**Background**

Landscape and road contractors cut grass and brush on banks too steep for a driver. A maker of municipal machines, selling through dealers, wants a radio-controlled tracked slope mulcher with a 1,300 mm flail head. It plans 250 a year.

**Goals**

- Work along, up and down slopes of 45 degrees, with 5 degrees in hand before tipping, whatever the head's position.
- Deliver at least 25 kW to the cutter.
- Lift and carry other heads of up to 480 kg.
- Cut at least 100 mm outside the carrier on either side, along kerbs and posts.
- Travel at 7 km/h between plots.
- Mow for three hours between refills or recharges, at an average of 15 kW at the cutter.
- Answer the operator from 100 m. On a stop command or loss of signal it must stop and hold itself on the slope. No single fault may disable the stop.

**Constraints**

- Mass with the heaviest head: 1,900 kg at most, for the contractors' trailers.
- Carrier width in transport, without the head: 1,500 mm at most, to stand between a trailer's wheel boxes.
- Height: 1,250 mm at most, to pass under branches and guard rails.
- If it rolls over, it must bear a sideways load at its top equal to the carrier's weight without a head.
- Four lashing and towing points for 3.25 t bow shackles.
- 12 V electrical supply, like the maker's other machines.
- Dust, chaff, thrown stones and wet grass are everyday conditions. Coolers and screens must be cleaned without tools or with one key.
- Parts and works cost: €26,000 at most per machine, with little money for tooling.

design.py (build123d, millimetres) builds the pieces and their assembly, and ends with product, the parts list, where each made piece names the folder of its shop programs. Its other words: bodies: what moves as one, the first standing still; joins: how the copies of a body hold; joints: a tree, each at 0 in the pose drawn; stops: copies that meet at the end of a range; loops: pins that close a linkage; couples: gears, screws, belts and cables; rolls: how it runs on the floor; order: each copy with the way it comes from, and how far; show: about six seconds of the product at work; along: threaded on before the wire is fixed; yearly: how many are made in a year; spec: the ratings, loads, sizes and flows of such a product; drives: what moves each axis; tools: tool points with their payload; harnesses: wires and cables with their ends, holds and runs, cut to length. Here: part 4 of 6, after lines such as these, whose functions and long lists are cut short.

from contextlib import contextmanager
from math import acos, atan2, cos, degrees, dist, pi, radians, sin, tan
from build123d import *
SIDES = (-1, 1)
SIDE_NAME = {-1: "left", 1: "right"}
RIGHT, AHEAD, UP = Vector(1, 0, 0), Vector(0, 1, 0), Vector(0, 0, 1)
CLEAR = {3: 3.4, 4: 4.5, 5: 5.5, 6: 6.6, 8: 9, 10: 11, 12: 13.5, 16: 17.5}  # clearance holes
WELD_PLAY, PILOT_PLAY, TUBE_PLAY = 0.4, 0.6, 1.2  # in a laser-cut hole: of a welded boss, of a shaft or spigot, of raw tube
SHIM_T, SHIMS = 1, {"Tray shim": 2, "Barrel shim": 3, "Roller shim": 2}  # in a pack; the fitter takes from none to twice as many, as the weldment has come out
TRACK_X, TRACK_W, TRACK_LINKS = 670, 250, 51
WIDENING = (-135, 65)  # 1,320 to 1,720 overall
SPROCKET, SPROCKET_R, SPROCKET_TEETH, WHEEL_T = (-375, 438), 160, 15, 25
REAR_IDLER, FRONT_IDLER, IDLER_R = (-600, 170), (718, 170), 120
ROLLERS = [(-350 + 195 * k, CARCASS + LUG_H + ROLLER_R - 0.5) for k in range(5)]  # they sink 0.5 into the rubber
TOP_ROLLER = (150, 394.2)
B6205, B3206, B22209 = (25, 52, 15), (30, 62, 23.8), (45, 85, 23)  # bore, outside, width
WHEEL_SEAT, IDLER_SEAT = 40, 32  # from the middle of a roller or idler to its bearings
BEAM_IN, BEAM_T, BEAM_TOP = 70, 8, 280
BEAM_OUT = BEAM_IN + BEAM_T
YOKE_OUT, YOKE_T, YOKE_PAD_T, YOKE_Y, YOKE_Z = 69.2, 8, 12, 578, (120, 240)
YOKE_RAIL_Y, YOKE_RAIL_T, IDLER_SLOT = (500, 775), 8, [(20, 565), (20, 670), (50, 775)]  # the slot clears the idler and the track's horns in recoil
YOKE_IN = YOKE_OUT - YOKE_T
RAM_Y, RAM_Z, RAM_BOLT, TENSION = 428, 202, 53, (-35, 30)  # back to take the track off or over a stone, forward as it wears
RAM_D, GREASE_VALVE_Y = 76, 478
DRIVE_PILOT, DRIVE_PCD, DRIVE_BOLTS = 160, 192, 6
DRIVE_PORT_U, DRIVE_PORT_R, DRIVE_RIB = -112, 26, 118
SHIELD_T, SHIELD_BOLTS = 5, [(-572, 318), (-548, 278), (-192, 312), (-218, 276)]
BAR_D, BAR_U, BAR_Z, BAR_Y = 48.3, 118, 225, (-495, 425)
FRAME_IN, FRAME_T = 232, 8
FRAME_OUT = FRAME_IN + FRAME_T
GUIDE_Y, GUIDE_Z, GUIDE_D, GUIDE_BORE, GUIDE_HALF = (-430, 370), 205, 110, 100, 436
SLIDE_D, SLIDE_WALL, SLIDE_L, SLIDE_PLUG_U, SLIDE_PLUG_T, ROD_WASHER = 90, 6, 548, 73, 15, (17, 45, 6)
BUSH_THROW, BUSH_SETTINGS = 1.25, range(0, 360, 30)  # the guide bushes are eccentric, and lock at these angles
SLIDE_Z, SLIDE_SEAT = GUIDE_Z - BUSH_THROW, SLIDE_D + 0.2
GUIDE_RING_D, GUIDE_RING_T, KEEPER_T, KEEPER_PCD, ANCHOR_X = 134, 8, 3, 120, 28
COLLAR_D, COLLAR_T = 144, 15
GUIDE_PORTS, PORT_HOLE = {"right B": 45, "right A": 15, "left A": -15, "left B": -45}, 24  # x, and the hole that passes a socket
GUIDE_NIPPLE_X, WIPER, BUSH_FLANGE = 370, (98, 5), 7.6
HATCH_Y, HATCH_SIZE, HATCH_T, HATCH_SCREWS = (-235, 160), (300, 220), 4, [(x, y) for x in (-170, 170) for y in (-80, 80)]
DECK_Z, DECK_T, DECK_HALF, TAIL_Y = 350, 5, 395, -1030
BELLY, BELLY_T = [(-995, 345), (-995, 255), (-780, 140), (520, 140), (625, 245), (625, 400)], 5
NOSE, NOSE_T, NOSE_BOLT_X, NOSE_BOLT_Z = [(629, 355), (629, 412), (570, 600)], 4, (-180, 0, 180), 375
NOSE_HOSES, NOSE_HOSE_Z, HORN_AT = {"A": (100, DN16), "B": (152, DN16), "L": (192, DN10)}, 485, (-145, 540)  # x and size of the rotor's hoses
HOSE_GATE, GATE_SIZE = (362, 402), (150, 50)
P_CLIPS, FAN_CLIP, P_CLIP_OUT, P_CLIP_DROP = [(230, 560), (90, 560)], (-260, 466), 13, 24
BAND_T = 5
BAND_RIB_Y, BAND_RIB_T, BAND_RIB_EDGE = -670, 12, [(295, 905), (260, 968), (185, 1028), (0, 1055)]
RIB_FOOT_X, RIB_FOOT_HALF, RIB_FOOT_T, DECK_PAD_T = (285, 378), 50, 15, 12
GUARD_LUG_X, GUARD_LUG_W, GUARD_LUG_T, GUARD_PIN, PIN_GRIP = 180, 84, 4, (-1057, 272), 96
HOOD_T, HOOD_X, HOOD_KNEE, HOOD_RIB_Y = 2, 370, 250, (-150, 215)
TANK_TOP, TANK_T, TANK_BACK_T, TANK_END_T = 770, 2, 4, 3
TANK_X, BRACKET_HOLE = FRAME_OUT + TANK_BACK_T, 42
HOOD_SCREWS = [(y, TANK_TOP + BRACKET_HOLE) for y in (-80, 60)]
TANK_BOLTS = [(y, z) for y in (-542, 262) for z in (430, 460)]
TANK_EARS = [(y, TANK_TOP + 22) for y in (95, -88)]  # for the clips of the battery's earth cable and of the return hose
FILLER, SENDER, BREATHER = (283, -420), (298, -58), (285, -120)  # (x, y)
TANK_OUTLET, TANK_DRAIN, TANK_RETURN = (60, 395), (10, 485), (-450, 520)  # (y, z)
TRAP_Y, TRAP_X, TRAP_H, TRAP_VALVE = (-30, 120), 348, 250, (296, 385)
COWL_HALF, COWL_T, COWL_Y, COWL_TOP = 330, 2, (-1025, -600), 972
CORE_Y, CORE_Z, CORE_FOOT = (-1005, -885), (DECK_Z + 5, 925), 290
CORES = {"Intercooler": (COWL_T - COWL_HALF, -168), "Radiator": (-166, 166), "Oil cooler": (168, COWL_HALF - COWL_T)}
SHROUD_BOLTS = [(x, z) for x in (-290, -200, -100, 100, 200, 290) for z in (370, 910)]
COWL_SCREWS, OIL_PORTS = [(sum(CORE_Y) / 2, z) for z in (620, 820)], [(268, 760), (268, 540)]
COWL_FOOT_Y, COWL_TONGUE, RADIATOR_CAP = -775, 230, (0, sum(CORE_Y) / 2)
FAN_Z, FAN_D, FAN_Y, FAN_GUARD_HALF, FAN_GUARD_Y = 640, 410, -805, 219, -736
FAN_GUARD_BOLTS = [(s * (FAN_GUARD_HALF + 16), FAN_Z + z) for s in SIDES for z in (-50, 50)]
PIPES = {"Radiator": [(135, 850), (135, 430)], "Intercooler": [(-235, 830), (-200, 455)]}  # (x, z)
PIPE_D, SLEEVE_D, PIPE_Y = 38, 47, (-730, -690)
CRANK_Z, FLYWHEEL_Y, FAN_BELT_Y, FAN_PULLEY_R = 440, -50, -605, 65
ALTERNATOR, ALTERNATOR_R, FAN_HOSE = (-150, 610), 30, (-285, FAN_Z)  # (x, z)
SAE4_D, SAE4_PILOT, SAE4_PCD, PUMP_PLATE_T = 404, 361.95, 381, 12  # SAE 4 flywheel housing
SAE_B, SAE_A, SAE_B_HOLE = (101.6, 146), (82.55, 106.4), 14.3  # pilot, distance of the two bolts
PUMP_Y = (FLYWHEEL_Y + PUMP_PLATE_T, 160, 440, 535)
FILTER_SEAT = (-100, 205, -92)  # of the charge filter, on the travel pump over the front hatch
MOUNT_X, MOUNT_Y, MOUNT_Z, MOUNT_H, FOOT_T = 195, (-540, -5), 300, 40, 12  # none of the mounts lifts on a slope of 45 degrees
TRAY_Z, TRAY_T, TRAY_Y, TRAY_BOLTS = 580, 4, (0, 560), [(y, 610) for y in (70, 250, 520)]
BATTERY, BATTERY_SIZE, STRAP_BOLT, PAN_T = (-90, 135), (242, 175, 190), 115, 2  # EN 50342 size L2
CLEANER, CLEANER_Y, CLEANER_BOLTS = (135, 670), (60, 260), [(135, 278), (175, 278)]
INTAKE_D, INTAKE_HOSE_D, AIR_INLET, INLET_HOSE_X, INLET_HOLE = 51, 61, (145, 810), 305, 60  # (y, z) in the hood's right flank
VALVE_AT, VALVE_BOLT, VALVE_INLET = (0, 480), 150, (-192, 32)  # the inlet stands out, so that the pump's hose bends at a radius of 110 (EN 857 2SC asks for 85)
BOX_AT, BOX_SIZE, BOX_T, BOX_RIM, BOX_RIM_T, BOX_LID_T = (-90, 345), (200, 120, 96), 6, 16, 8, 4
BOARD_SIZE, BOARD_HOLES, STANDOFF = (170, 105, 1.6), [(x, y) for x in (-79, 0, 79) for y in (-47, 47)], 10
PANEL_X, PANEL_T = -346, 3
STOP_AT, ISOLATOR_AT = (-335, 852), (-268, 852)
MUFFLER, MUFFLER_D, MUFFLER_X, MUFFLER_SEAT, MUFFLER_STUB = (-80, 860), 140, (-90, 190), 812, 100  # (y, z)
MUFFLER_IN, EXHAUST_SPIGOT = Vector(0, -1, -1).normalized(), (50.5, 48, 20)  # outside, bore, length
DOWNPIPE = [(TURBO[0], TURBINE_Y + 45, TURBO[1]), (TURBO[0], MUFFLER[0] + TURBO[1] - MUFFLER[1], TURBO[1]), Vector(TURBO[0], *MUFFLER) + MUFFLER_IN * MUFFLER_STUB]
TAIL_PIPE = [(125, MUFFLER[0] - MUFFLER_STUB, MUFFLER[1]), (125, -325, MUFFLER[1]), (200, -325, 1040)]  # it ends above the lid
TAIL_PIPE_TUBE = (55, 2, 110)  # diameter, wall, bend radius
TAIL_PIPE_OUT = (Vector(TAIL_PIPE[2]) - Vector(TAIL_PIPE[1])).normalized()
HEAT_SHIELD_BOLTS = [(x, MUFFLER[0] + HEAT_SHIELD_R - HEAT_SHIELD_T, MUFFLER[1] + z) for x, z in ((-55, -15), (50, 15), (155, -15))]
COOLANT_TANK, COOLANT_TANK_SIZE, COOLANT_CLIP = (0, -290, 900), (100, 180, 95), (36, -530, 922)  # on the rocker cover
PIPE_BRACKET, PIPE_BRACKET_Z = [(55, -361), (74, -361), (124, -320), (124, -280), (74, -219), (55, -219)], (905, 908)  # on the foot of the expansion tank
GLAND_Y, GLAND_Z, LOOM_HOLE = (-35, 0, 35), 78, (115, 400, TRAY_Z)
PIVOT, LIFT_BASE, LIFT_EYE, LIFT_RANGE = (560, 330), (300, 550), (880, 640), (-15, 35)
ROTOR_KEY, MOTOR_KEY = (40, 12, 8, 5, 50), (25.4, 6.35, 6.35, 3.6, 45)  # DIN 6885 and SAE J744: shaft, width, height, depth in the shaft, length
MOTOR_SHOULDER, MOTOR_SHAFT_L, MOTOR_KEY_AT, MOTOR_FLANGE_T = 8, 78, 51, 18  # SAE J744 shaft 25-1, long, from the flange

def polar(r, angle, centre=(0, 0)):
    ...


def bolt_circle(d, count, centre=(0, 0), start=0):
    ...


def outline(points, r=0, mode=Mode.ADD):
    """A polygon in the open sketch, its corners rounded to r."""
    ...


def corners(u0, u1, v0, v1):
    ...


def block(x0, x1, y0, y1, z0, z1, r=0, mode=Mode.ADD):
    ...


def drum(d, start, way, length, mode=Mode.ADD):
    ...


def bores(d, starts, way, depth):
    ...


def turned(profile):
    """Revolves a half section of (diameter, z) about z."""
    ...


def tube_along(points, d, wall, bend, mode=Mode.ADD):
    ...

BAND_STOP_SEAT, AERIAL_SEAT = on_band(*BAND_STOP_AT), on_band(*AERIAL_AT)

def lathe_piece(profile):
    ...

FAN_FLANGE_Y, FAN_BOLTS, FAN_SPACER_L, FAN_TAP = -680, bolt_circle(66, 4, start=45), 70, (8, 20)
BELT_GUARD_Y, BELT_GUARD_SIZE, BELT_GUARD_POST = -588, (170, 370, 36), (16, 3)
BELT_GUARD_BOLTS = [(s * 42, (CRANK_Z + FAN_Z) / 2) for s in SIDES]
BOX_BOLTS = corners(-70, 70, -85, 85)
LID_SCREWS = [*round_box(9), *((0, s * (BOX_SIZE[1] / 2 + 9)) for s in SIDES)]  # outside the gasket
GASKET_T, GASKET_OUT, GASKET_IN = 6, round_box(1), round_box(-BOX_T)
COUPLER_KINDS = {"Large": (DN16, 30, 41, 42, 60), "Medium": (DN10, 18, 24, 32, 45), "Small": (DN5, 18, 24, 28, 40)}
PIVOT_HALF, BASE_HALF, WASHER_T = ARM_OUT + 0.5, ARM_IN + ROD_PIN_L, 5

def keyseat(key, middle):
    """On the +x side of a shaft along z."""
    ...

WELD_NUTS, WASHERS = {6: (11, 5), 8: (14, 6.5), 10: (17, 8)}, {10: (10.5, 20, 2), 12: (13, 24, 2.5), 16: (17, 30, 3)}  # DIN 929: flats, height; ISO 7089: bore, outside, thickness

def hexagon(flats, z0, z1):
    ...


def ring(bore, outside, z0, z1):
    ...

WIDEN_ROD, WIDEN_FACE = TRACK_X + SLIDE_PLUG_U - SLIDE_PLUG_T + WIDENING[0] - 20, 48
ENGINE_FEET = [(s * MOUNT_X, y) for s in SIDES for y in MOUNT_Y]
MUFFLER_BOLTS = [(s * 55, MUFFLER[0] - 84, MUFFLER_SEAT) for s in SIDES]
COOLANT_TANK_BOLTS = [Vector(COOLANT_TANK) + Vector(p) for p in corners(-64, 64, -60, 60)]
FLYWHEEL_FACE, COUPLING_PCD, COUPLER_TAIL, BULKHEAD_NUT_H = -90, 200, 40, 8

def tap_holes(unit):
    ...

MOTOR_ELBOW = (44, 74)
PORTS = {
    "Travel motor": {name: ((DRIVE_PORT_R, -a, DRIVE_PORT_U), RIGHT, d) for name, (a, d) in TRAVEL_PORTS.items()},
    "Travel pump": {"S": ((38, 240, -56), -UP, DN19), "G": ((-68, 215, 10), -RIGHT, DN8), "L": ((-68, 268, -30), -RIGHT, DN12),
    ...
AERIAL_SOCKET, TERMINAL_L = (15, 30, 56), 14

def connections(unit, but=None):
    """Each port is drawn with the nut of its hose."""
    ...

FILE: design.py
def make_fan():
    """Oil on the piston in its hub turns the blades over, and they blow the coolers and the guard clean; springs turn them back."""
    with BuildPart() as blade:
        with BuildSketch():
            outline([(60, -22), (FAN_D / 2 - 4, -38), (FAN_D / 2 - 4, 38), (60, 22)], 10)
        extrude(amount=2, both=True)
    with BuildPart() as fan:
        turned([(25, 0), (120, 0), (150, 20), (150, 85), (100, 85), (100, 8), (40, 8), (40, 85), (16.2, 85), (16.2, 68.2), (24.2, 68.2), (24.2, 60), (0, 60), (0, 7), (25, 7)])
        for k in range(9):
            drum(34, (*polar(60, 40 * k), 55), (*polar(1, 40 * k), 0), 28)
        add([Rot(0, 0, 40 * k) * Pos(0, 0, 55) * Rot(35, 0, 0) * blade.part for k in range(9)])
        bores(CLEAR[8], [(*p, 0) for p in FAN_BOLTS], UP, 8)
    return fan.part


def make_fan_union():
    (face, out, _), = PORTS["Fan union"].values()
    with BuildPart() as union:
        turned([(0, 61), (24, 61), (24, 68), (16, 68), (16, 85.2), (30, 85.2), (30, 114), (0, 114)])
        drum(8, face, -out, abs(face[0]))
        connections("Fan union")
    return union.part


def make_coupling():
    with BuildPart() as coupling:
        turned([(0, 0), (216, 0), (216, 8), (90, 8), (70, 38), (0, 38)])
        block(-8, 8, -8, 8, 6, 38, mode=Mode.SUBTRACT)
        bores(CLEAR[8], [(*p, 0) for p in bolt_circle(COUPLING_PCD, 6)], UP, 8)
    return coupling.part


def two_bolt_flange(plane, size, t):
    """An SAE J744 flange on that plane, with its pilot behind it."""
    pilot, span = size
    with BuildSketch(plane) as oval:
        outline([(span / 2 + 14, -16), (span / 2 + 14, 16), (22, pilot / 2 + 9), (-22, pilot / 2 + 9), (-span / 2 - 14, 16), (-span / 2 - 14, -16),
                 (-22, -pilot / 2 - 9), (22, -pilot / 2 - 9)], 14)
    extrude(oval.sketch, t, plane.z_dir)
    drum(pilot - 0.05, plane.origin, -plane.z_dir, 7)


def shaft_way(y, length):
    bores(30.2, [(0, y - 7, 0)], AHEAD, length)
    bores(44.2, [(0, y + 19.8, 0)], AHEAD, 20.4)


def make_tool_pump():
    y0, y1 = PUMP_Y[:2]
    with BuildPart() as pump:
        two_bolt_flange(Plane((0, y0, 0), RIGHT, AHEAD), SAE_B, 15)
        block(-56, 56, y0 + 10, y1, -88, 88, 8)
        block(50, NOSE_HOSES["B"][0] + 23, 70, 115, 5, 55, 4)  # port block
        for y in (70, 120):  # control solenoid, and the fan's valve
            drum(38, (-50, y, 56), -RIGHT, 45)
        bores(CLEAR[12], [(s * SAE_B[1] / 2, y0, 0) for s in SIDES], AHEAD, 15)
        bores(SAE_B[0], [(0, y1, 0)], -AHEAD, 8)
        shaft_way(y0, 250)
        connections("Tool pump")
        tap_holes("Tool pump")
    return pump.part


def make_travel_pump():
    y0, y1 = PUMP_Y[1:3]
    with BuildPart() as pump:
        two_bolt_flange(Plane((0, y0, 0), UP, AHEAD), SAE_B, 15)
        block(-68, 68, y0 + 10, y1, -56, 56, 8)
        block(-78, 78, HOSE_GATE[0] - 70, HOSE_GATE[0] + 70, -60, 20, 4)  # port block
        drum(76, FILTER_SEAT, UP, 30)  # filter head
        block(FILTER_SEAT[0], -40, FILTER_SEAT[1] - 24, FILTER_SEAT[1] + 24, FILTER_SEAT[2] + 4, -46, 3)
        for y in (y0 + 55, y1 - 50):  # control solenoids
            drum(36, (-20, y, 62), -RIGHT, 65)
        bores(CLEAR[12], [(0, y0, s * SAE_B[1] / 2) for s in SIDES], AHEAD, 15)
        bores(SAE_A[0], [(0, y1, 0)], -AHEAD, 8)
        shaft_way(y0, 300)
        connections("Travel pump")
        tap_holes("Travel pump")
    return pump.part


def make_charge_filter():
    with BuildPart() as can:
        turned([(0, -14), (36, -14), (36, 0), (76, 0), (90, 4), (90, 120), (76, 130), (0, 130)])
        hexagon(24, 130, 140)
    return can.part


def make_gear_pump():
    y0, y1 = PUMP_Y[2:]
    with BuildPart() as pump:
        two_bolt_flange(Plane((0, y0, 0), RIGHT, AHEAD), SAE_A, 12)
        block(-38, 38, y0 + 5, y1, -62, 42, 14)
        block(-18, 18, 462, 498, -125, -55, 4)  # suction elbow
        bores(CLEAR[10], [(s * SAE_A[1] / 2, y0, 0) for s in SIDES], AHEAD, 12)
        shaft_way(y0, y1 - y0 - 2)
        connections("Gear pump")
    return pump.part


def pump_shaft(k):
    """Its spline enters the shaft before it, and it drives the next in turn."""
    with BuildPart() as shaft:
        drum(30, (0, 0, PUMP_Y[k] - 7), UP, PUMP_Y[k + 1] - PUMP_Y[k] - 2.2)
        drum(44, (0, 0, PUMP_Y[k] + 20), UP, 20)
        block(-8, 8, -8, 8, PUMP_Y[k] - 40, PUMP_Y[k])
        block(-8, 8, -8, 8, PUMP_Y[k + 1] - 42, PUMP_Y[k + 1], mode=Mode.SUBTRACT)
    return shaft.part


def make_tool_pump_shaft():
    return pump_shaft(0)


def make_travel_pump_shaft():
    return pump_shaft(1)


def make_gear_pump_shaft():
    return pump_shaft(2)


def cooler_core(name):
    (x0, x1), (y0, y1), (z0, z1) = CORES[name], CORE_Y, CORE_Z
    with BuildPart() as core:
        block(x0, x1, y0, y1, z0, z1)
        add([Solid.make_box(7, y1 - y0, 190, Plane((x, y0, 556))) for x in range(x0 + 24, x1 - 28, 16)], mode=Mode.SUBTRACT)  # air ways
        add([Solid.make_box(7, 30, z1 - z0 - 90, Plane((x, y0, z0 + 45))) for x in range(x0 + 24, x1 - 28, 16)], mode=Mode.SUBTRACT)
        for x, z in PIPES.get(name, ()):
            drum(PIPE_D, (x, y1, z), AHEAD, PIPE_Y[0] - y1)
            bores(PIPE_D - 6, [(x, y1, z)], AHEAD, PIPE_Y[0] - y1)
        if name == "Radiator":
            drum(48, (*RADIATOR_CAP, z1), UP, 42)  # filler neck, with a plain cap
        for x, z in () if name in PIPES else OIL_PORTS:
            drum(24, (x, y1, z), AHEAD, FAN_Y + 15 - y1)
        connections(name)
        tap_holes(name)
    return core.part


def make_radiator():
    return cooler_core("Radiator")


def make_intercooler():
    return cooler_core("Intercooler")


def make_oil_cooler():
    return cooler_core("Oil cooler")


def make_hose_sleeve():
    return ring(PIPE_D, SLEEVE_D, -55, 55)


def make_intake_hose():
    return ring(INTAKE_D, INTAKE_HOSE_D, -55, 55)

def band_clip(d, width):
    with BuildPart() as clip:
        turned(corners(d, d + 2, -width / 2, width / 2))
        block(d / 2 + 0.3, d / 2 + 10, -9, 9, -width / 2, width / 2)
        drum(7, (d / 2 + 5.5, -15, 0), AHEAD, 28)
    return clip.part


def make_hose_clip():
    return band_clip(SLEEVE_D, 12)


def make_large_hose_clip():
    return band_clip(INTAKE_HOSE_D, 12)


def make_muffler():
    (y, z), (x0, x1), (spigot, bore, length) = MUFFLER, MUFFLER_X, EXHAUST_SPIGOT
    ports = [(DOWNPIPE[-1], MUFFLER_IN), (Vector(TAIL_PIPE[0]), -AHEAD)]
    with BuildPart() as muffler:
        drum(MUFFLER_D, (x0, y, z), RIGHT, x1 - x0)
        fillet(edges().filter_by(GeomType.CIRCLE), 12)
        block(-75, 75, y - 96, y - 40, MUFFLER_SEAT, MUFFLER_SEAT + 6)  # its foot, on the jacket
        for seat in HEAT_SHIELD_BOLTS:
            drum(18, seat, -AHEAD, 22)
        for joint, out in ports:
            drum(TAIL_PIPE_TUBE[0], joint, -out, 50)
            drum(spigot, joint, out, length)
            bores(bore, [joint + out * length], -out, MUFFLER_STUB)
        bores(80, [(x0 + 20, y, z)], RIGHT, x1 - x0 - 32)  # catalyst and baffles
        bores(CLEAR[8], MUFFLER_BOLTS, UP, 6)
        tap_holes("Muffler")
    return muffler.part


def make_exhaust_clamp():
    return band_clip(TAIL_PIPE_TUBE[0], 40)


def make_pipe_lagging():
    start, bend, end = (Vector(p) for p in TAIL_PIPE)
    d, _, radius = TAIL_PIPE_TUBE
    with BuildPart() as lagging:
        tube_along([start - AHEAD * 21, bend, end - TAIL_PIPE_OUT * 12], INTAKE_HOSE_D, (INTAKE_HOSE_D - d) / 2, radius)
        (x0, y0), (x1, _), (_, y1), (z0, z1) = PIPE_BRACKET[0], PIPE_BRACKET[2], PIPE_BRACKET[-1], PIPE_BRACKET_Z
        block(x0, x1 + 2, y0, y1, z0 - 0.5, z1 + 0.5, mode=Mode.SUBTRACT)  # it is wound round the bracket
    return lagging.part


def make_air_cleaner():
    (x, z), (y0, y1) = CLEANER, CLEANER_Y
    with BuildPart() as cleaner:
        drum(140, (x, y0, z), AHEAD, y1 - y0)
        drum(150, (x, y1 - 50, z), AHEAD, 14)
        drum(INTAKE_D, (x, y0, z), -AHEAD, 55)
        inlet = [(x + 20, AIR_INLET[0], z), (x + 20, *AIR_INLET), (INLET_HOSE_X - 20, *AIR_INLET)]
        tube_along(inlet, INTAKE_D, 0, 50)
        tube_along(inlet, INTAKE_D - 5, 0, 50, Mode.SUBTRACT)
        bores(INTAKE_D - 5, [(x, y0 - 55, z)], AHEAD, 90)
        block(x - 25, x + 25, y0 + 40, y1 - 60, TRAY_Z, z)
        block(x - 25, x + 55, y0 + 40, y1 + 30, TRAY_Z, TRAY_Z + 6)
        bores(CLEAR[8], [(*p, TRAY_Z) for p in CLEANER_BOLTS], UP, 6)
    return cleaner.part


def make_intake_cowl():
    """z outward. The engine draws outside air through the mesh in its underside."""
    with BuildPart() as cowl:
        turned([(0, -48), (INTAKE_D, -48), (INTAKE_D, 0), (116, 0), (120, 4), (120, 34), (104, 46), (0, 50)])
        bores(INTAKE_D - 5, [(0, 0, -48)], UP, 52)
        bores(112, [(0, 0, 4)], UP, 30)
        for y in range(-45, 40, 10):
            block(0, 70, y + 1, y + 9, 7, 31, mode=Mode.SUBTRACT)
    return cowl.part


def make_expansion_tank():
    width, length, height = COOLANT_TANK_SIZE
    with BuildPart() as tank:
        block(-width / 2, width / 2, -length / 2, length / 2, 0, height, 8)
        block(-76, 76, -72, 72, 0, 5)
        turned([(0, height - 2), (36, height - 2), (36, height + 10), (56, height + 10), (56, height + 18), (0, height + 20)])  # neck and pressure cap
        connections("Expansion tank")
        bores(CLEAR[8], [p - Vector(COOLANT_TANK) for p in COOLANT_TANK_BOLTS], UP, 5)
    return tank.part


def make_valve_block():
    with BuildPart() as valves:
        block(-132, 132, -40, 40, 0, 95, 3)
        block(-VALVE_BOLT - 14, VALVE_BOLT + 14, -25, 25, 0, 6)
        for x, s in [(x, s) for x in range(-105, 106, 42) for s in SIDES][1:]:  # float, lift, shift, flap, and the widening of each side
            drum(32, (x, s * 19, 95), UP, 48)
        block(-118, 118, -9, 9, 141, 168, 2)  # the coils' wiring duct
        x, y = VALVE_INLET
        block(x - 14, -120, y - 16, y + 16, 0, 45, 2)  # inlet section, with compensator and relief valve
        front = [(x + 32, y + 16, 26, 22), *((u, 40, 22, 14) for u in range(-99, 100, 22)), *((u, 40, 62, 22) for u in (-35, 5, 45))]
        for *seat, flats in front:  # the compensator's cap, ten flow regulators and three double counterbalance valves
            with Locations(Plane(seat, RIGHT, AHEAD).location):
                hexagon(flats, 0, 14)
        connections("Valve block")
        bores(CLEAR[8], [(s * VALVE_BOLT, 0, 0) for s in SIDES], UP, 6)
    return valves.part


def make_battery():
    length, width, height = BATTERY_SIZE
    with BuildPart() as battery:
        block(-length / 2, length / 2, -width / 2, width / 2, 0, height, 5)
        connections("Battery")
    return battery.part


def make_receiver():
    with BuildPart() as receiver:
        block(-34, 34, -48, 48, 0, 46, 5)
        block(-15, 15, -70, 70, 0, 6)
        drum(6.3, AERIAL_SOCKET, -UP, 12)
        connections("Receiver")
        bores(CLEAR[6], [(0, s * 60, 0) for s in SIDES], UP, 6)
    return receiver.part


def make_aerial():
    return lathe_piece([(0, -15), (18, -15), (18, 0), (36, 0), (36, 8), (26, 14), (22, 58), (16, 64), (0, 64)])


def make_horn():
    with BuildPart() as horn:
        turned([(0, 0), (24, 0), (24, -12), (84, -16), (84, -28), (50, -34), (50, -50), (0, -50)])
        connections("Horn")
        tap_holes("Horn")
    return horn.part


def make_stop_button():
    return lathe_piece([(0, -42), (36, -42), (36, 0), (22, 0), (22, 12), (16, 12), (16, 24), (0, 24)])


def make_stop_knob():
    return lathe_piece([(0, 24), (16, 24), (16, 18), (40, 18), (40, 26), (30, 32), (0, 34)])


def make_isolator():
    with BuildPart() as switch:
        turned([(0, -36), (56, -36), (56, 0), (22, 0), (22, 12), (12, 12), (12, 0), (0, 0)])
        connections("Isolator")
    return switch.part


def make_isolator_key():
    with BuildPart() as key:
        drum(12, (0, 0, 0), UP, 20)
        block(-20, 20, -4, 4, 15, 33, 3)
    return key.part


def make_fuse_box():
    """It covers the battery's plus pole; its nut lies in a well."""
    with BuildPart() as box:
        block(-60, 20, -22, 35, 0, 30, 3)
        block(-56, -30, -18, 31, -8, 2)
        bores(22, [(0, 0, 3)], UP, 27)
        bores(8.4, [(0, 0, 0)], UP, 3)
    return box.part


def make_filler_cap():
    with BuildPart() as cap:
        turned([(0, -14), (36, -14), (36, 0), (62, 0), (62, 18), (54, 24), (0, 24)])
        bores(12, [(*p, 0) for p in bolt_circle(68, 8)], UP, 24)
    return cap.part


def port_stud():
    drum(18, (0, 0, 0), -UP, 12)
    hexagon(24, 0, 8)


def make_port_elbow():
    with BuildPart() as elbow:
        port_stud()
        block(-11, 14, -11, 11, 8, 34, 2)
        connections("Port elbow")
    return elbow.part


def make_fuel_sender():
    with BuildPart() as sender:
        port_stud()
        drum(12, (0, 0, 0), -UP, 410)
        drum(22, (0, 0, 8), UP, 22)
        connections("Fuel sender")
    return sender.part


def make_oil_sensor():
    with BuildPart() as sensor:
        port_stud()
        drum(12, (0, 0, 0), -UP, 250)
        drum(22, (0, 0, 8), UP, 18)
        connections("Oil sensor")
    return sensor.part


def neck_stud():
    drum(36, (0, 0, 0), -UP, 14)
    hexagon(41, 0, 8)


def make_tank_plug():
    with BuildPart() as plug:
        neck_stud()
    return plug.part


def make_return_elbow():
    with BuildPart() as elbow:
        neck_stud()
        block(-18, 18, -18, 18, 7, 48, 3)
        connections("Return elbow")
    return elbow.part


def make_breather():
    with BuildPart() as breather:
        port_stud()
        turned([(0, 8), (16, 8), (16, 75), (40, 78), (40, 104), (34, 110), (0, 110)])
    return breather.part


def make_trap_flap():
    with BuildPart() as valve:
        turned([(30, -TANK_T), (35.6, -TANK_T), (35.6, 0), (46, 0), (46, 4), (38, 4), (38, 5), (0, 5), (0, 4), (30, 4)])
        drum(5, (20, -10, 5), AHEAD, 20)
    return valve.part


def make_fuel_cock():
    with BuildPart() as cock:
        neck_stud()
        block(-11, 11, -11, 11, 8, 32, 2)
        block(-30, 4, -3, 3, 31, 38)
        connections("Fuel cock")
    return cock.part


def make_suction_manifold():
    with BuildPart() as manifold:
        neck_stud()
        drum(32, (0, 0, 0), -UP, 70)  # strainer
        block(-22, 22, -22, 22, 7, 56, 4)
        connections("Suction manifold")
    return manifold.part


def make_return_filter():
    with BuildPart() as can:
        neck_stud()
        turned([(0, -300), (25, -300), (25, 8), (72, 8), (72, 92), (60, 100), (0, 100)])  # its pipe ends under the oil
        connections("Return filter")
    return can.part


def make_rotor_motor():
    """The shaft points along z; its elbows face forward."""
    with BuildPart() as motor:
        two_bolt_flange(Plane((0, 0, 0), AHEAD, -UP), SAE_B, MOTOR_FLANGE_T)
        drum(108, (0, 0, -10), -UP, 100)
        turned([(0, -158), (112, -158), (120, -154), (120, -76), (112, -72), (0, -72)])
        bores(35.2, [(0, 0, 7)], -UP, 87.2)
        bores(44.2, [(0, 0, -30.2)], UP, 20.4)
        bores(SAE_B_HOLE, [(0, s * SAE_B[1] / 2, 0) for s in SIDES], -UP, MOTOR_FLANGE_T)
        for face, out, d in PORTS["Rotor motor"].values():
            drum(d + 4, face, -out, 38)
            drum(d, (*MOTOR_ELBOW, face[2]), -Vector(MOTOR_ELBOW), 40)
        connections("Rotor motor")
    return motor.part


def make_rotor_motor_shaft():
    d = MOTOR_KEY[0] - 0.03
    with BuildPart() as shaft:
        turned([(0, -80), (35, -80), (35, MOTOR_SHOULDER), (d, MOTOR_SHOULDER), (d, MOTOR_SHAFT_L - 1), (d - 2, MOTOR_SHAFT_L), (0, MOTOR_SHAFT_L)])
        drum(44, (0, 0, -30), UP, 20)
        keyseat(MOTOR_KEY, MOTOR_KEY_AT)
        tap_holes("Rotor motor shaft")
    return shaft.part


def coupler(size):
    """Both halves, coupled; the nut of the arm's hose screws onto the bulkhead tail."""
    _, thread, flats, sleeve, length = COUPLER_KINDS[size]
    with BuildPart() as pair:
        turned([(0, -COUPLER_TAIL), (thread, -COUPLER_TAIL), (thread, 10), (sleeve - 6, 10), (sleeve - 6, length / 2), (sleeve, length / 2), (sleeve, length),
                (sleeve - 6, length), (sleeve - 6, 1.5 * length), (0, 1.5 * length)])
        hexagon(flats, 0, 10)
        connections(f"{size} coupler", but="in")
    return pair.part


# ---------------------------------------------------------------- Places of the copies, in the order of assembly

PLACES, BODIES, JOINS, JOINTS, ORDER = {}, {"frame": []}, [], [], [[]]
HOME, TREADS, GLANDS = Location(), {}, []


def at(point, z_way, x_way=None):
    return Location(Plane(origin=point, x_dir=x_way, z_dir=z_way))


def place(piece, body, *spots):
    before = len(PLACES.setdefault(piece, []))
    PLACES[piece] += spots
    names = [f"{piece}-{before + k + 1}" for k in range(len(spots))]
    BODIES.setdefault(body, []).extend(names)
    return names


def put(names, way=None, **words):
    """A step: the copies come from way, which is as long as their travel, or along a list of such moves."""
    if isinstance(way, list):
        words["path"] = [list(move) for move in way]
    elif way:
        words.update({"from": list(way.normalized()), "travel": round(way.length)})
    ORDER[-1].append({"put": names, **words})
    return names


def join(kind, these, those):
    JOINS.extend([a, b, kind] for a in these for b in those)


def fit(piece, body, spots, way=None, **joins):
    names = put(place(piece, body, *(spots if isinstance(spots, list) else [spots])), way)
    for kind, others in joins.items():
        join(kind, names, others)
    return names


def bolt(size, body, way, points, kind="Bolt", aside=None):
    """Screws whose heads bear at the points and face that way; they may be brought in from aside."""
    draw = way * (int(size.split("x")[1]) + 2)
    return fit(f"{kind} {size}", body, [at(p, way) for p in points], [draw, aside] if aside else draw)


def bolt_on_washer(d, length, body, way, points):
    for p in points:
        fit(f"Washer M{d}", body, at(p, way), way * length)
        bolt(f"M{d}x{length}", body, way, [Vector(p) + way * WASHERS[d][2]])


def nut(size, body, way, points, travel=25):
    return fit(f"Lock nut {size}", body, [at(p, way) for p in points], way * travel)


def weld_nuts(d, body, way, points, sheet):
    join("weld", sheet, fit(f"Weld nut M{d}", body, [at(p, way) for p in points], way * 10))


def cap_shaft(body, way, *points):
    fit("End washer", body, [at(p, way) for p in points], way * 10)
    bolt("M12x25", body, way, [Vector(p) + way * WASHER_T for p in points])


def shim_pack(piece, body, face, out, way):
    for k in range(SHIMS[piece]):
        fit(piece, body, Pos(face + out * (k + 0.5) * SHIM_T), way)


def fit_clip(piece, seat, out, loop, *further):
    """A P-clip on a face that looks out, with its loop to that side of the screw."""
    way = [out * 40, *further] if further else out * 30
    fit(piece, "frame", at(seat, -loop, -out), way)
    fit("Bolt M6x8", "frame", at(Vector(seat) + out * 2, out), way)


@contextmanager
def group(name, way=None, **words):
    ORDER.append([])
    yield
    steps = ORDER.pop()
    ORDER[0].append({"group": name, "steps": steps})
    put(["@" + name], way, **words)


def joint(name, kind, on, point, axis=RIGHT, moves=None, **words):
    JOINTS.append({"name": name, "type": kind, "on": on, "moves": moves or name, "at": list(point), "axis": list(axis), **words})
    return moves or name


def bearing(kind, shaft_body, seat_body, point, way, travel):
    inner, outer = place(f"{kind} bearing inner", shaft_body, at(point, way)), place(f"{kind} bearing outer", seat_body, at(point, way))
    put(inner + outer, way * travel)
    return inner, outer


def build_frame():
    with group("frame weldment"):
        belly = fit("Belly plate", "frame", HOME)
        weld_nuts(8, "frame", UP, [(x, middle + y, BELLY[2][1] + BELLY_T) for middle in HATCH_Y for x, y in HATCH_SCREWS], belly)
        weld_nuts(8, "frame", -AHEAD, [(x, BELLY[-1][0] - BELLY_T, NOSE_BOLT_Z) for x in NOSE_BOLT_X], belly)
        sides = {s: fit("Frame side", "frame", Pos(s * (FRAME_IN + FRAME_T / 2), 0, 0), RIGHT * 30 * s, weld=belly) for s in SIDES}
        guides = fit("Guide tube", "frame", [at((0, y, GUIDE_Z), -RIGHT, UP) for y in GUIDE_Y], RIGHT * 700, weld=sides[-1] + sides[1])
        for s in SIDES:
            for y, guide in zip(GUIDE_Y, guides):
                fit("Guide collar", "frame", Pos(s * (FRAME_OUT + COLLAR_T / 2), y, GUIDE_Z), RIGHT * s * 200, weld=sides[s] + [guide])
            fit("Engine shelf", "frame", [at((s * MOUNT_X, y, MOUNT_Z), UP, RIGHT * s) for y in MOUNT_Y], UP * 340, weld=sides[s])
        deck = fit("Tail deck", "frame", HOME, UP * 400, weld=sides[-1] + sides[1])
        for s in SIDES:
            pad = fit("Deck pad", "frame", at((0, BAND_RIB_Y, DECK_Z - DECK_T - DECK_PAD_T), UP, RIGHT * s), UP * -100, weld=sides[s] + deck)
            fit("Deck gusset", "frame", at((0, BAND_RIB_Y, 0), UP, RIGHT * s), UP * -100, weld=sides[s] + pad)
            fit("Pivot boss", "frame", at((s * FRAME_OUT, *PIVOT), RIGHT * -s, -AHEAD), RIGHT * s * 50, weld=sides[s])
            fit("Cylinder boss", "frame", at((s * FRAME_IN, *LIFT_BASE), RIGHT * s, UP), RIGHT * s * 20, weld=sides[s])
        fit("Clamp shelf", "frame", HOME, UP * 200, weld=sides[1])
        fit("Guard ear", "frame", [Pos(s * GUARD_LUG_X + k * (GUARD_LUG_W / 2 - GUARD_LUG_T - 5), 0, 0) for s in SIDES for k in SIDES], AHEAD * -30, weld=deck)
        for s in SIDES:
            fit_bracket(s, COWL_HALF - COWL_T, COWL_FOOT_Y, DECK_Z, deck)
        mouths = [(at((s * GUIDE_HALF, y, GUIDE_Z), RIGHT * s, UP), RIGHT * s, guide) for s in SIDES for y, guide in zip(GUIDE_Y, guides)]
        for mouth, out, guide in mouths:
            fit("Guide ring", "frame", mouth, out * 15, weld=[guide])
    for y in GUIDE_Y:
        rods = [place("Widening rod", f"{SIDE_NAME[s]} undercarriage", at((s * (20 - WIDENING[0]), y, GUIDE_Z), RIGHT * s))[0] for s in SIDES]
        put(place("Widening barrel", "frame", Pos(0, y, GUIDE_Z)) + rods, RIGHT * 1200)
    bolt("M16x25", "frame", UP, [(s * ANCHOR_X, y, GUIDE_Z + GUIDE_D / 2) for y in GUIDE_Y for s in SIDES])
    for y in GUIDE_Y[::-1]:  # the front cylinder hands the oil on to the rear one, whose far ports are plugged
        for s in SIDES[::-1]:
            fit("Port plug" if y < 0 and s < 0 else "Port stud", "frame", [at((x, y + s * WIDEN_FACE, GUIDE_Z), AHEAD * s) for x in GUIDE_PORTS.values()], AHEAD * s * 20)
    for mouth, out, _ in mouths:
        bush = fit("Guide bush", "frame", at(mouth.position, out, -UP), out * 460)
        fit("Slide wiper", "frame", mouth * Pos(-BUSH_THROW, 0, BUSH_FLANGE), out * 310, press=bush)
        fit("Grease nipple", "frame", at(mouth.position + out * (GUIDE_NIPPLE_X - GUIDE_HALF) - AHEAD * GUIDE_D / 2, -AHEAD), AHEAD * -12)
        fit("Bush keeper", "frame", mouth * Pos(0, 0, GUIDE_RING_T), out * 310)
        bolt("M6x10", "frame", out, [(mouth * Pos(*p, GUIDE_RING_T + KEEPER_T)).position for p in bolt_circle(KEEPER_PCD, 3)])
    for p in P_CLIPS:
        fit_clip("Pipe clip", (FRAME_IN, *p), -RIGHT, -UP)
    fit_clip("Small pipe clip", (-FRAME_IN, *FAN_CLIP), RIGHT, -UP)
    for s in SIDES:
        join("snap", put(place("Edge trim", "frame", Pos(s * (FRAME_IN + FRAME_T / 2), *HOSE_GATE)), in_place="wound"), sides[s])  # a strip, pushed on round the edge


def build_wheel(name, carrier, centre, way, length="Wheel", half=BEAM_IN):
    """A roller or idler on two sealed bearings, its axle bolted between two plates."""
    centre, idler = Vector(centre), length != "Wheel"
    kind, seat, width, screw = ("Idler", IDLER_SEAT, B3206[2], "M16x30") if idler else ("Wheel", WHEEL_SEAT, B6205[2], "M12x25")
    joint(name, "hinge", carrier, centre)
    with group(name, way):
        wheel = fit("Idler hub" if idler else "Track roller", name, at(centre, RIGHT))
        TREADS[name], = fit("Idler disc", name, at(centre, RIGHT), RIGHT * 80, weld=wheel) if idler else wheel
        axle = place(f"{length} axle", carrier, at(centre, RIGHT))
        for s in SIDES:
            inner, outer = bearing(kind, carrier, name, centre + RIGHT * s * seat, RIGHT * s, 45)
            join("press", inner, axle)
            join("press", outer, wheel)
            if s < 0:
                put(axle, RIGHT * 135)
        for s in SIDES:
            fit(f"{length} spacer", carrier, at(centre + RIGHT * s * (seat + width), RIGHT * s), RIGHT * s * 20)
    for s in SIDES:
        bolt(screw, carrier, RIGHT * s, [centre + RIGHT * s * (half + BEAM_T)])


def build_undercarriage(s):
    side, out = SIDE_NAME[s], RIGHT * s
    x = lambda u: s * (TRACK_X + u)
    beam = joint(f"{side} widening", "slide", "frame", (s * GUIDE_HALF, GUIDE_Y[0], GUIDE_Z), out, f"{side} undercarriage", range=WIDENING)
    yoke = joint(f"{side} tensioner", "slide", beam, (x(0), YOKE_Y, RAM_Z), AHEAD, range=(TENSION[0], 0),
                 holds_by=[f"Tension {part}-{SIDES.index(s) + 1}" for part in ("barrel", "rod")])
    hub = joint(f"{side} sprocket", "hinge", beam, (x(0), *SPROCKET))
    with group(f"{side} undercarriage", out * 620):
        outer = fit("Outer beam plate", beam, Pos(x(BEAM_IN + BEAM_T / 2), 0, 0))
        fit("Bar lug", beam, [at((x(BAR_U), y + 4 * k, BAR_Z), UP, out) for k, y in zip(SIDES, BAR_Y)], out * 30, weld=outer)
        slides = []
        for end, y in zip(("rear", "front"), GUIDE_Y):
            with group(f"{side} {end} slide", out * -30):
                slides += fit("Slide tube", beam, at((x(BEAM_OUT - SLIDE_L / 2), y, SLIDE_Z), out), weld=outer)
                fit("Slide plug", beam, at((x(SLIDE_PLUG_U), y, SLIDE_Z - TUBE_PLAY / 2), out), out * 25, weld=slides[-1:])
        rails = fit("Yoke rail", beam, [Pos(x(0), 0, z + k * (1 + YOKE_RAIL_T / 2)) for k, z in zip(SIDES, YOKE_Z)], out * -30, weld=outer)
        bulkhead = fit("Beam bulkhead", beam, Pos(x(0), RAM_Y, RAM_Z), UP * 260, weld=outer)
        top = fit("Beam top", beam, Pos(x(0), 0, BEAM_TOP - 6), UP * 160, weld=outer + bulkhead)
        with group(f"{side} inner plate", out * -460):
            inner = fit("Inner beam plate", beam, Pos(x(-BEAM_IN - BEAM_T / 2), 0, 0), weld=slides + top + bulkhead + rails)
            fit("Motor rib", beam, [at((x(-BEAM_IN), SPROCKET[0] + k * DRIVE_RIB, 0), UP, out) for k in SIDES], out * 30, weld=inner)
        put(place("Tension barrel", beam, at((x(0), RAM_Y, RAM_Z), UP * s, out)) + place("Tension rod", yoke, Pos(x(0), RAM_Y, RAM_Z)), AHEAD * 370)
        bolt("M10x20", beam, AHEAD, [(x(k * RAM_BOLT), RAM_Y + 10, RAM_Z) for k in SIDES])
        fit("Grease valve", beam, at((x(RAM_D / 2), GREASE_VALVE_Y, RAM_Z), out), out * 60)
        with group(f"{side} yoke", AHEAD * 230):
            fork = fit("Idler yoke", yoke, Pos(x(0), 0, 0))
            fit("Yoke pad", yoke, Pos(x(0), 0, 0), AHEAD * -20, weld=fork)
        bolt("M10x35", yoke, AHEAD, [(x(0), YOKE_Y + YOKE_T, RAM_Z)])
        build_wheel(f"{side} front idler", yoke, (x(0), *FRONT_IDLER), AHEAD * 200, "Idler", YOKE_IN)
        build_wheel(f"{side} rear idler", beam, (x(0), *REAR_IDLER), AHEAD * -190, "Rear")
        for k, centre in enumerate(ROLLERS):
            build_wheel(f"{side} roller {k + 1}", beam, (x(0), *centre), UP * -130)
        build_wheel(f"{side} top roller", beam, (x(0), *TOP_ROLLER), UP * 100)
        axle = at((x(0), *SPROCKET), out, AHEAD)
        put(place("Travel motor", beam, axle) + place("Travel hub", hub, axle), out * 220)
        bolt("M12x20", beam, -out, [(x(-BEAM_OUT), *p) for p in bolt_circle(DRIVE_PCD, DRIVE_BOLTS, SPROCKET)])
        fit("Sprocket", hub, at((x(0), *SPROCKET), out, UP), out * 110)
        bolt("M12x40", hub, out, [(x(WHEEL_T / 2), *p) for p in bolt_circle(DRIVE_PCD, DRIVE_BOLTS, SPROCKET)])
        put(place("Track", beam, Pos(x(0), 0, 0)), in_place="wound")  # endless: levered on over the wheels with the idler drawn back
        fit("Sprocket shield", beam, Pos(x(BEAM_OUT + SHIELD_T / 2), 0, 0), out * 80)
        bolt("M8x16", beam, out, [(x(BEAM_OUT + SHIELD_T), *p) for p in SHIELD_BOLTS])
    fit("Rod washer", beam, [at((x(SLIDE_PLUG_U), y, GUIDE_Z), out) for y in GUIDE_Y], out * 15)
    bolt("M16x45", beam, out, [(x(SLIDE_PLUG_U + ROD_WASHER[2]), y, GUIDE_Z) for y in GUIDE_Y])
    with group(f"{side} side bar", out * 60):
        bar = fit("Side bar", beam, at((x(BAR_U), sum(BAR_Y) / 2, BAR_Z), AHEAD))
        for k, y in zip(SIDES, BAR_Y):
            fit("Bar plug", beam, at((x(BAR_U), y, BAR_Z), AHEAD * -k), AHEAD * k * 15, weld=bar)
    for k, y in zip(SIDES, BAR_Y):
        bolt("M12x25", beam, AHEAD * k, [(x(BAR_U), y + 8 * k, BAR_Z)])


def fit_hose(middle, way, screws, pieces=("Hose sleeve", "Hose clip"), on="Engine-1"):
    """A hose with its two clips, pushed onto a pipe; their screws lie toward screws."""
    (sleeve, clip), axis = pieces, way.normalized()
    with group(f"{sleeve.lower()} {len(PLACES.get(sleeve, [])) + 1}", way):
        hose = fit(sleeve, "frame", at(middle, axis), press=[on])  # it is the clips that press it on its pipes
        for s in SIDES:
            fit(clip, "frame", at(Vector(middle) + axis * s * 42, axis, screws), axis * s * 25, clamp=hose)
    return hose[0]


def build_power_pack():
    crank = joint("engine", "hinge", "frame", (0, FAN_BELT_Y, CRANK_Z), AHEAD, "crank")
    fan = joint("fan", "hinge", "frame", (0, FAN_BELT_Y, FAN_Z), AHEAD)
    alternator = joint("alternator", "hinge", "frame", (ALTERNATOR[0], FAN_BELT_Y, ALTERNATOR[1]), AHEAD)
    line = at((0, 0, CRANK_Z), AHEAD, RIGHT)
    round_crank = lambda d, count, y, start=0: [(x, y, z) for x, z in bolt_circle(d, count, (0, CRANK_Z), start)]
    fit("Engine mount", "frame", [Pos(*p, MOUNT_Z) for p in ENGINE_FEET], UP * 20)
    with group("power pack", UP * 420):
        put(place("Engine", "frame", HOME) + place("Crankshaft", crank, line) + place("Fan hub", fan, at((0, 0, FAN_Z), AHEAD, RIGHT))
            + place("Alternator pulley", alternator, at((ALTERNATOR[0], 0, ALTERNATOR[1]), AHEAD, RIGHT)))
        put(place("Fan belt", "frame", Pos(0, FAN_BELT_Y, 0) * Rot(0, 0, 90)), in_place="wound")
        round_fan = lambda y: [(x, y, FAN_Z + z) for x, z in FAN_BOLTS]
        fit("Fan spacer", fan, at((0, FAN_FLANGE_Y, FAN_Z), -AHEAD, RIGHT), AHEAD * -15)
        for x, y, z in round_fan(FAN_FLANGE_Y + 10):
            bolt("M8x25", fan, AHEAD, [(x, y, z)], aside=UP * (z - FAN_Z) * 6)
        face = BELT_GUARD_Y - BELT_GUARD_SIZE[2]
        with group("belt guard", [AHEAD * -34, UP * 400]):
            guard = fit("Belt guard", "frame", at((0, face, BELT_GUARD_BOLTS[0][1]), AHEAD, -RIGHT))
            fit("Guard post", "frame", [at((x, (face + 2 + BELT_GUARD_Y) / 2, z), AHEAD) for x, z in BELT_GUARD_BOLTS], AHEAD * 40, weld=guard)
        bolt("M8x45", "frame", -AHEAD, [(x, face, z) for x, z in BELT_GUARD_BOLTS])
        fit("Fan guard", "frame", HOME, AHEAD * -30)  # hangs on the spacer until the shroud is in
        seat = at((0, FAN_FLANGE_Y - FAN_SPACER_L, FAN_Z), -AHEAD, RIGHT)
        put(place("Fan", fan, seat) + place("Fan union", "frame", seat), AHEAD * -60)
        bolt("M8x20", fan, -AHEAD, round_fan(FAN_FLANGE_Y - FAN_SPACER_L - 8))
        fit("Expansion tank", "frame", Pos(COOLANT_TANK), UP * 60)
        bolt("M8x16", "frame", UP, [p + UP * 5 for p in COOLANT_TANK_BOLTS[::3]])  # the right two follow with the tail pipe's bracket
        fit_clip("Small pipe clip", COOLANT_CLIP, UP, RIGHT)
        fit("Coupling", crank, line * Pos(0, 0, FLYWHEEL_FACE), AHEAD * 130)
        bolt("M8x20", crank, AHEAD, round_crank(COUPLING_PCD, 6, FLYWHEEL_FACE + 8))
        with group("pump plate", AHEAD * 90):
            plate = fit("Pump plate", "frame", line * Pos(0, 0, FLYWHEEL_Y))
            fit("Pump foot", "frame", [at((0, 0, MOUNT_Z + MOUNT_H + FOOT_T / 2), UP * s, RIGHT * s) for s in SIDES], AHEAD * 20, weld=plate)
        bolt("M10x30", "frame", AHEAD, round_crank(SAE4_PCD, 12, PUMP_Y[0], 15))
        for name, y, size, span, flange, turn in (("Tool pump", PUMP_Y[0], "M12x30", SAE_B[1], 15, 0), ("Travel pump", PUMP_Y[1], "M12x30", SAE_B[1], 15, 90),
                                                  ("Gear pump", PUMP_Y[2], "M10x25", SAE_A[1], 12, 0)):
            put(place(name, "frame", Pos(0, 0, CRANK_Z)) + place(f"{name} shaft", crank, line), AHEAD * 70)
            bolt(size, "frame", AHEAD, round_crank(span, 2, y + flange, turn))
    for x, y in ENGINE_FEET:
        bolt("M12x30", "frame", UP, [(x, y, MOUNT_Z + MOUNT_H + FOOT_T)], aside=Vector(x / 9, 150, 0))
    sleeves = [fit_hose((x, sum(PIPE_Y) / 2, z), AHEAD * -50, RIGHT * x) for x, z in sum(PIPES.values(), [])]
    fit("Cooler pad", "frame", Pos(0, sum(CORE_Y) / 2, DECK_Z), UP * 20)
    fit("Cooler spacer", "frame", [Pos(s * CORE_FOOT, sum(CORE_Y) / 2, DECK_Z) for s in SIDES], UP * 20)
    with group("cooling pack", AHEAD * -380):
        shroud = fit("Fan shroud", "frame", HOME)
        weld_nuts(6, "frame", -AHEAD, [(x, FAN_Y, z) for x, z in FAN_GUARD_BOLTS], shroud)
        fit("Shroud grommet", "frame", at((FAN_HOSE[0], FAN_Y + 2, FAN_HOSE[1]), AHEAD), AHEAD * 12, snap=shroud)
        for name in CORES:
            fit(name, "frame", HOME, AHEAD * -170)
        bolt("M8x12", "frame", AHEAD, [(x, CORE_Y[1] + 2, z) for x, z in SHROUD_BOLTS])
    join("press", sleeves[:2], ["Radiator-1"])
    join("press", sleeves[2:], ["Intercooler-1"])
    bolt("M8x25", "frame", -UP, [(s * CORE_FOOT, sum(CORE_Y) / 2, DECK_Z - DECK_T) for s in SIDES])
    for s in SIDES:
        bolt("M6x10", "frame", AHEAD, [(x, FAN_Y + 4, z) for x, z in FAN_GUARD_BOLTS if s * x > 0], aside=RIGHT * s * 200)


def in_box(points, z):
    return [Vector(BOX_AT[0] + x, BOX_AT[1] + y, TRAY_Z + z) for x, y in points]


def build_controller():
    with group("controller box", UP * 100):
        base = fit("Box base", "frame", Pos(*BOX_AT, TRAY_Z))
        fit("Board post", "frame", [Pos(p) for p in in_box(BOARD_HOLES, BOX_T)], UP * 12, weld=base)
        wall = fit("Box wall", "frame", Pos(*BOX_AT, TRAY_Z), UP * 20, weld=base)
        fit("Box rim", "frame", Pos(*BOX_AT, TRAY_Z + BOX_SIZE[2]), UP * 20, weld=wall)
        glands = [at(p, RIGHT) for p in in_box([(BOX_SIZE[0] / 2, y) for y in GLAND_Y], GLAND_Z)]
        GLANDS.extend(fit("Supply gland", "frame", glands[0], RIGHT * 12) + fit("Loom gland", "frame", glands[1:], RIGHT * 12))
    bolt("M6x16", "frame", UP, in_box(BOX_BOLTS, BOX_T))
    fit("Controller board", "frame", Pos(*BOX_AT, TRAY_Z + BOX_T + STANDOFF), UP * 80)
    bolt("M3x6", "frame", UP, in_box(BOARD_HOLES, BOX_T + STANDOFF + BOARD_SIZE[2]), "Screw")


def close_controller():
    rim = BOX_SIZE[2] + BOX_RIM_T
    fit("Gasket frame", "frame", Pos(*BOX_AT, TRAY_Z + rim), UP * 20)
    with group("controller lid", UP * 40):
        lid = fit("Box lid", "frame", Pos(*BOX_AT, TRAY_Z + rim + BOX_LID_T))
        fit("Lid gasket", "frame", Pos(*BOX_AT, TRAY_Z + rim + BOX_LID_T - GASKET_T), UP * -30, glue=lid)
    bolt("M6x16", "frame", UP, in_box(LID_SCREWS, rim + 2 * BOX_LID_T), "Screw")


def on_panel(p):
    return at((PANEL_X + PANEL_T, *p), -RIGHT, UP)


STOP_SEATS = [on_panel(STOP_AT), BAND_STOP_SEAT.offset(-BAND_T).location]


def build_control_panel(tank_lid):
    fit("Control panel", "frame", HOME, UP * 70, weld=tank_lid)
    put(place("Stop button", "frame", STOP_SEATS[0]) + place("Isolator", "frame", on_panel(ISOLATOR_AT)), RIGHT * 130)
    fit("Switch nut", "frame", [at((PANEL_X, *p), -RIGHT) for p in (STOP_AT, ISOLATOR_AT)], RIGHT * -70)


def fit_bracket(s, x, y, z, base):
    """An angle with its nut, for a cover at x."""
    with group(f"bracket {len(PLACES.get('Cover bracket', [])) + 1}", UP * 40):
        bracket = fit("Cover bracket", "frame", at((s * x, y, z), UP, RIGHT * s), weld=base)
        weld_nuts(8, "frame", RIGHT * -s, [(s * (x - 5), y, z + BRACKET_HOLE)], bracket)

def build_tank(s):
    """The oil tank is filled with 23 L: up to 50 degrees its outlet stays under the oil and its breather above it."""
    out, middle, fuel = RIGHT * s, (DECK_Z + TANK_TOP) / 2, s < 0
    level = lambda z: Pos(0, 0, z) * Rot(0, 90 - 90 * s, 0)
    on_top = lambda p, up=0: Pos(s * p[0], p[1], TANK_TOP + up)
    port = lambda p, up=0, way=AHEAD: at((s * (FRAME_OUT - up), *p), -out, way)
    with group("fuel tank" if fuel else "oil tank", out * 220):
        back = fit("Tank back", "frame", Pos(s * (TANK_X - TANK_BACK_T / 2), 0, 0))
        fit("Tank boss", "frame", port(TANK_DRAIN), out * -10, weld=back)
        fit("Tank neck", "frame", [port(p) for p in (TANK_OUTLET, TANK_RETURN)], out * -10, weld=back)
        fit("Tank baffle", "frame", at((s * TANK_X, -90, middle), UP, out), out * 20, weld=back)
        floor = fit("Tank floor", "frame", level(DECK_Z + TANK_END_T / 2), out * 120, weld=back)
        if fuel:
            with group("fuel trap", out * 120):
                trap = fit("Fuel trap", "frame", HOME, weld=back + floor)
                for k, y in zip(SIDES, TRAP_Y):
                    fit("Trap flap", "frame", at((s * TRAP_VALVE[0], y - k * TANK_T, TRAP_VALVE[1]), AHEAD * -k, UP), AHEAD * k * -10, weld=trap)
        wall = fit("Tank wall", "frame", level(middle), out * 130, weld=back + floor)
        lid = fit("Tank lid", "frame", level(TANK_TOP - TANK_END_T / 2), UP * 20, weld=back + wall)
        fit("Tank neck", "frame", on_top(FILLER), UP * 15, weld=lid)
        fit("Tank boss", "frame", [on_top(p) for p in (SENDER, BREATHER)], UP * 15, weld=lid)
        for y, _ in HOOD_SCREWS:
            fit_bracket(s, HOOD_X - HOOD_T, y, TANK_TOP, lid)
        if fuel:
            build_control_panel(lid)
        else:
            fit("Tank rail", "frame", HOME, UP * 70, weld=lid)
        fit("Filler cap" if fuel else "Return filter", "frame", on_top(FILLER, 30), UP * 310)
        fit("Fuel sender" if fuel else "Oil sensor", "frame", on_top(SENDER, 20), UP * 420)
        fit("Breather", "frame", on_top(BREATHER, 20), UP * 15)
        for ear in TANK_EARS if fuel else TANK_EARS[1:]:
            fit_clip("Small pipe clip" if fuel else "Pipe clip", (s * TANK_X, *ear), out, UP, UP * 150)
        fit("Tank plug" if fuel else "Return elbow", "frame", port(TANK_RETURN, 30, -AHEAD), out * -20)
    bolt("M8x12", "frame", out, [(s * TANK_X, *p) for p in TANK_BOLTS])
    through_hatch = lambda p, draw: [out * -draw, UP * (385 - p[1]), AHEAD * (85 - p[0]), UP * -130, AHEAD * (HATCH_Y[1] - 85) - out * 100, UP * -170]
    fit("Port elbow", "frame", port(TANK_DRAIN, 20, UP - AHEAD if fuel else AHEAD), through_hatch(TANK_DRAIN, 30))
    fit("Fuel cock" if fuel else "Suction manifold", "frame", port(TANK_OUTLET, 30, UP * -s), through_hatch(TANK_OUTLET, 72))
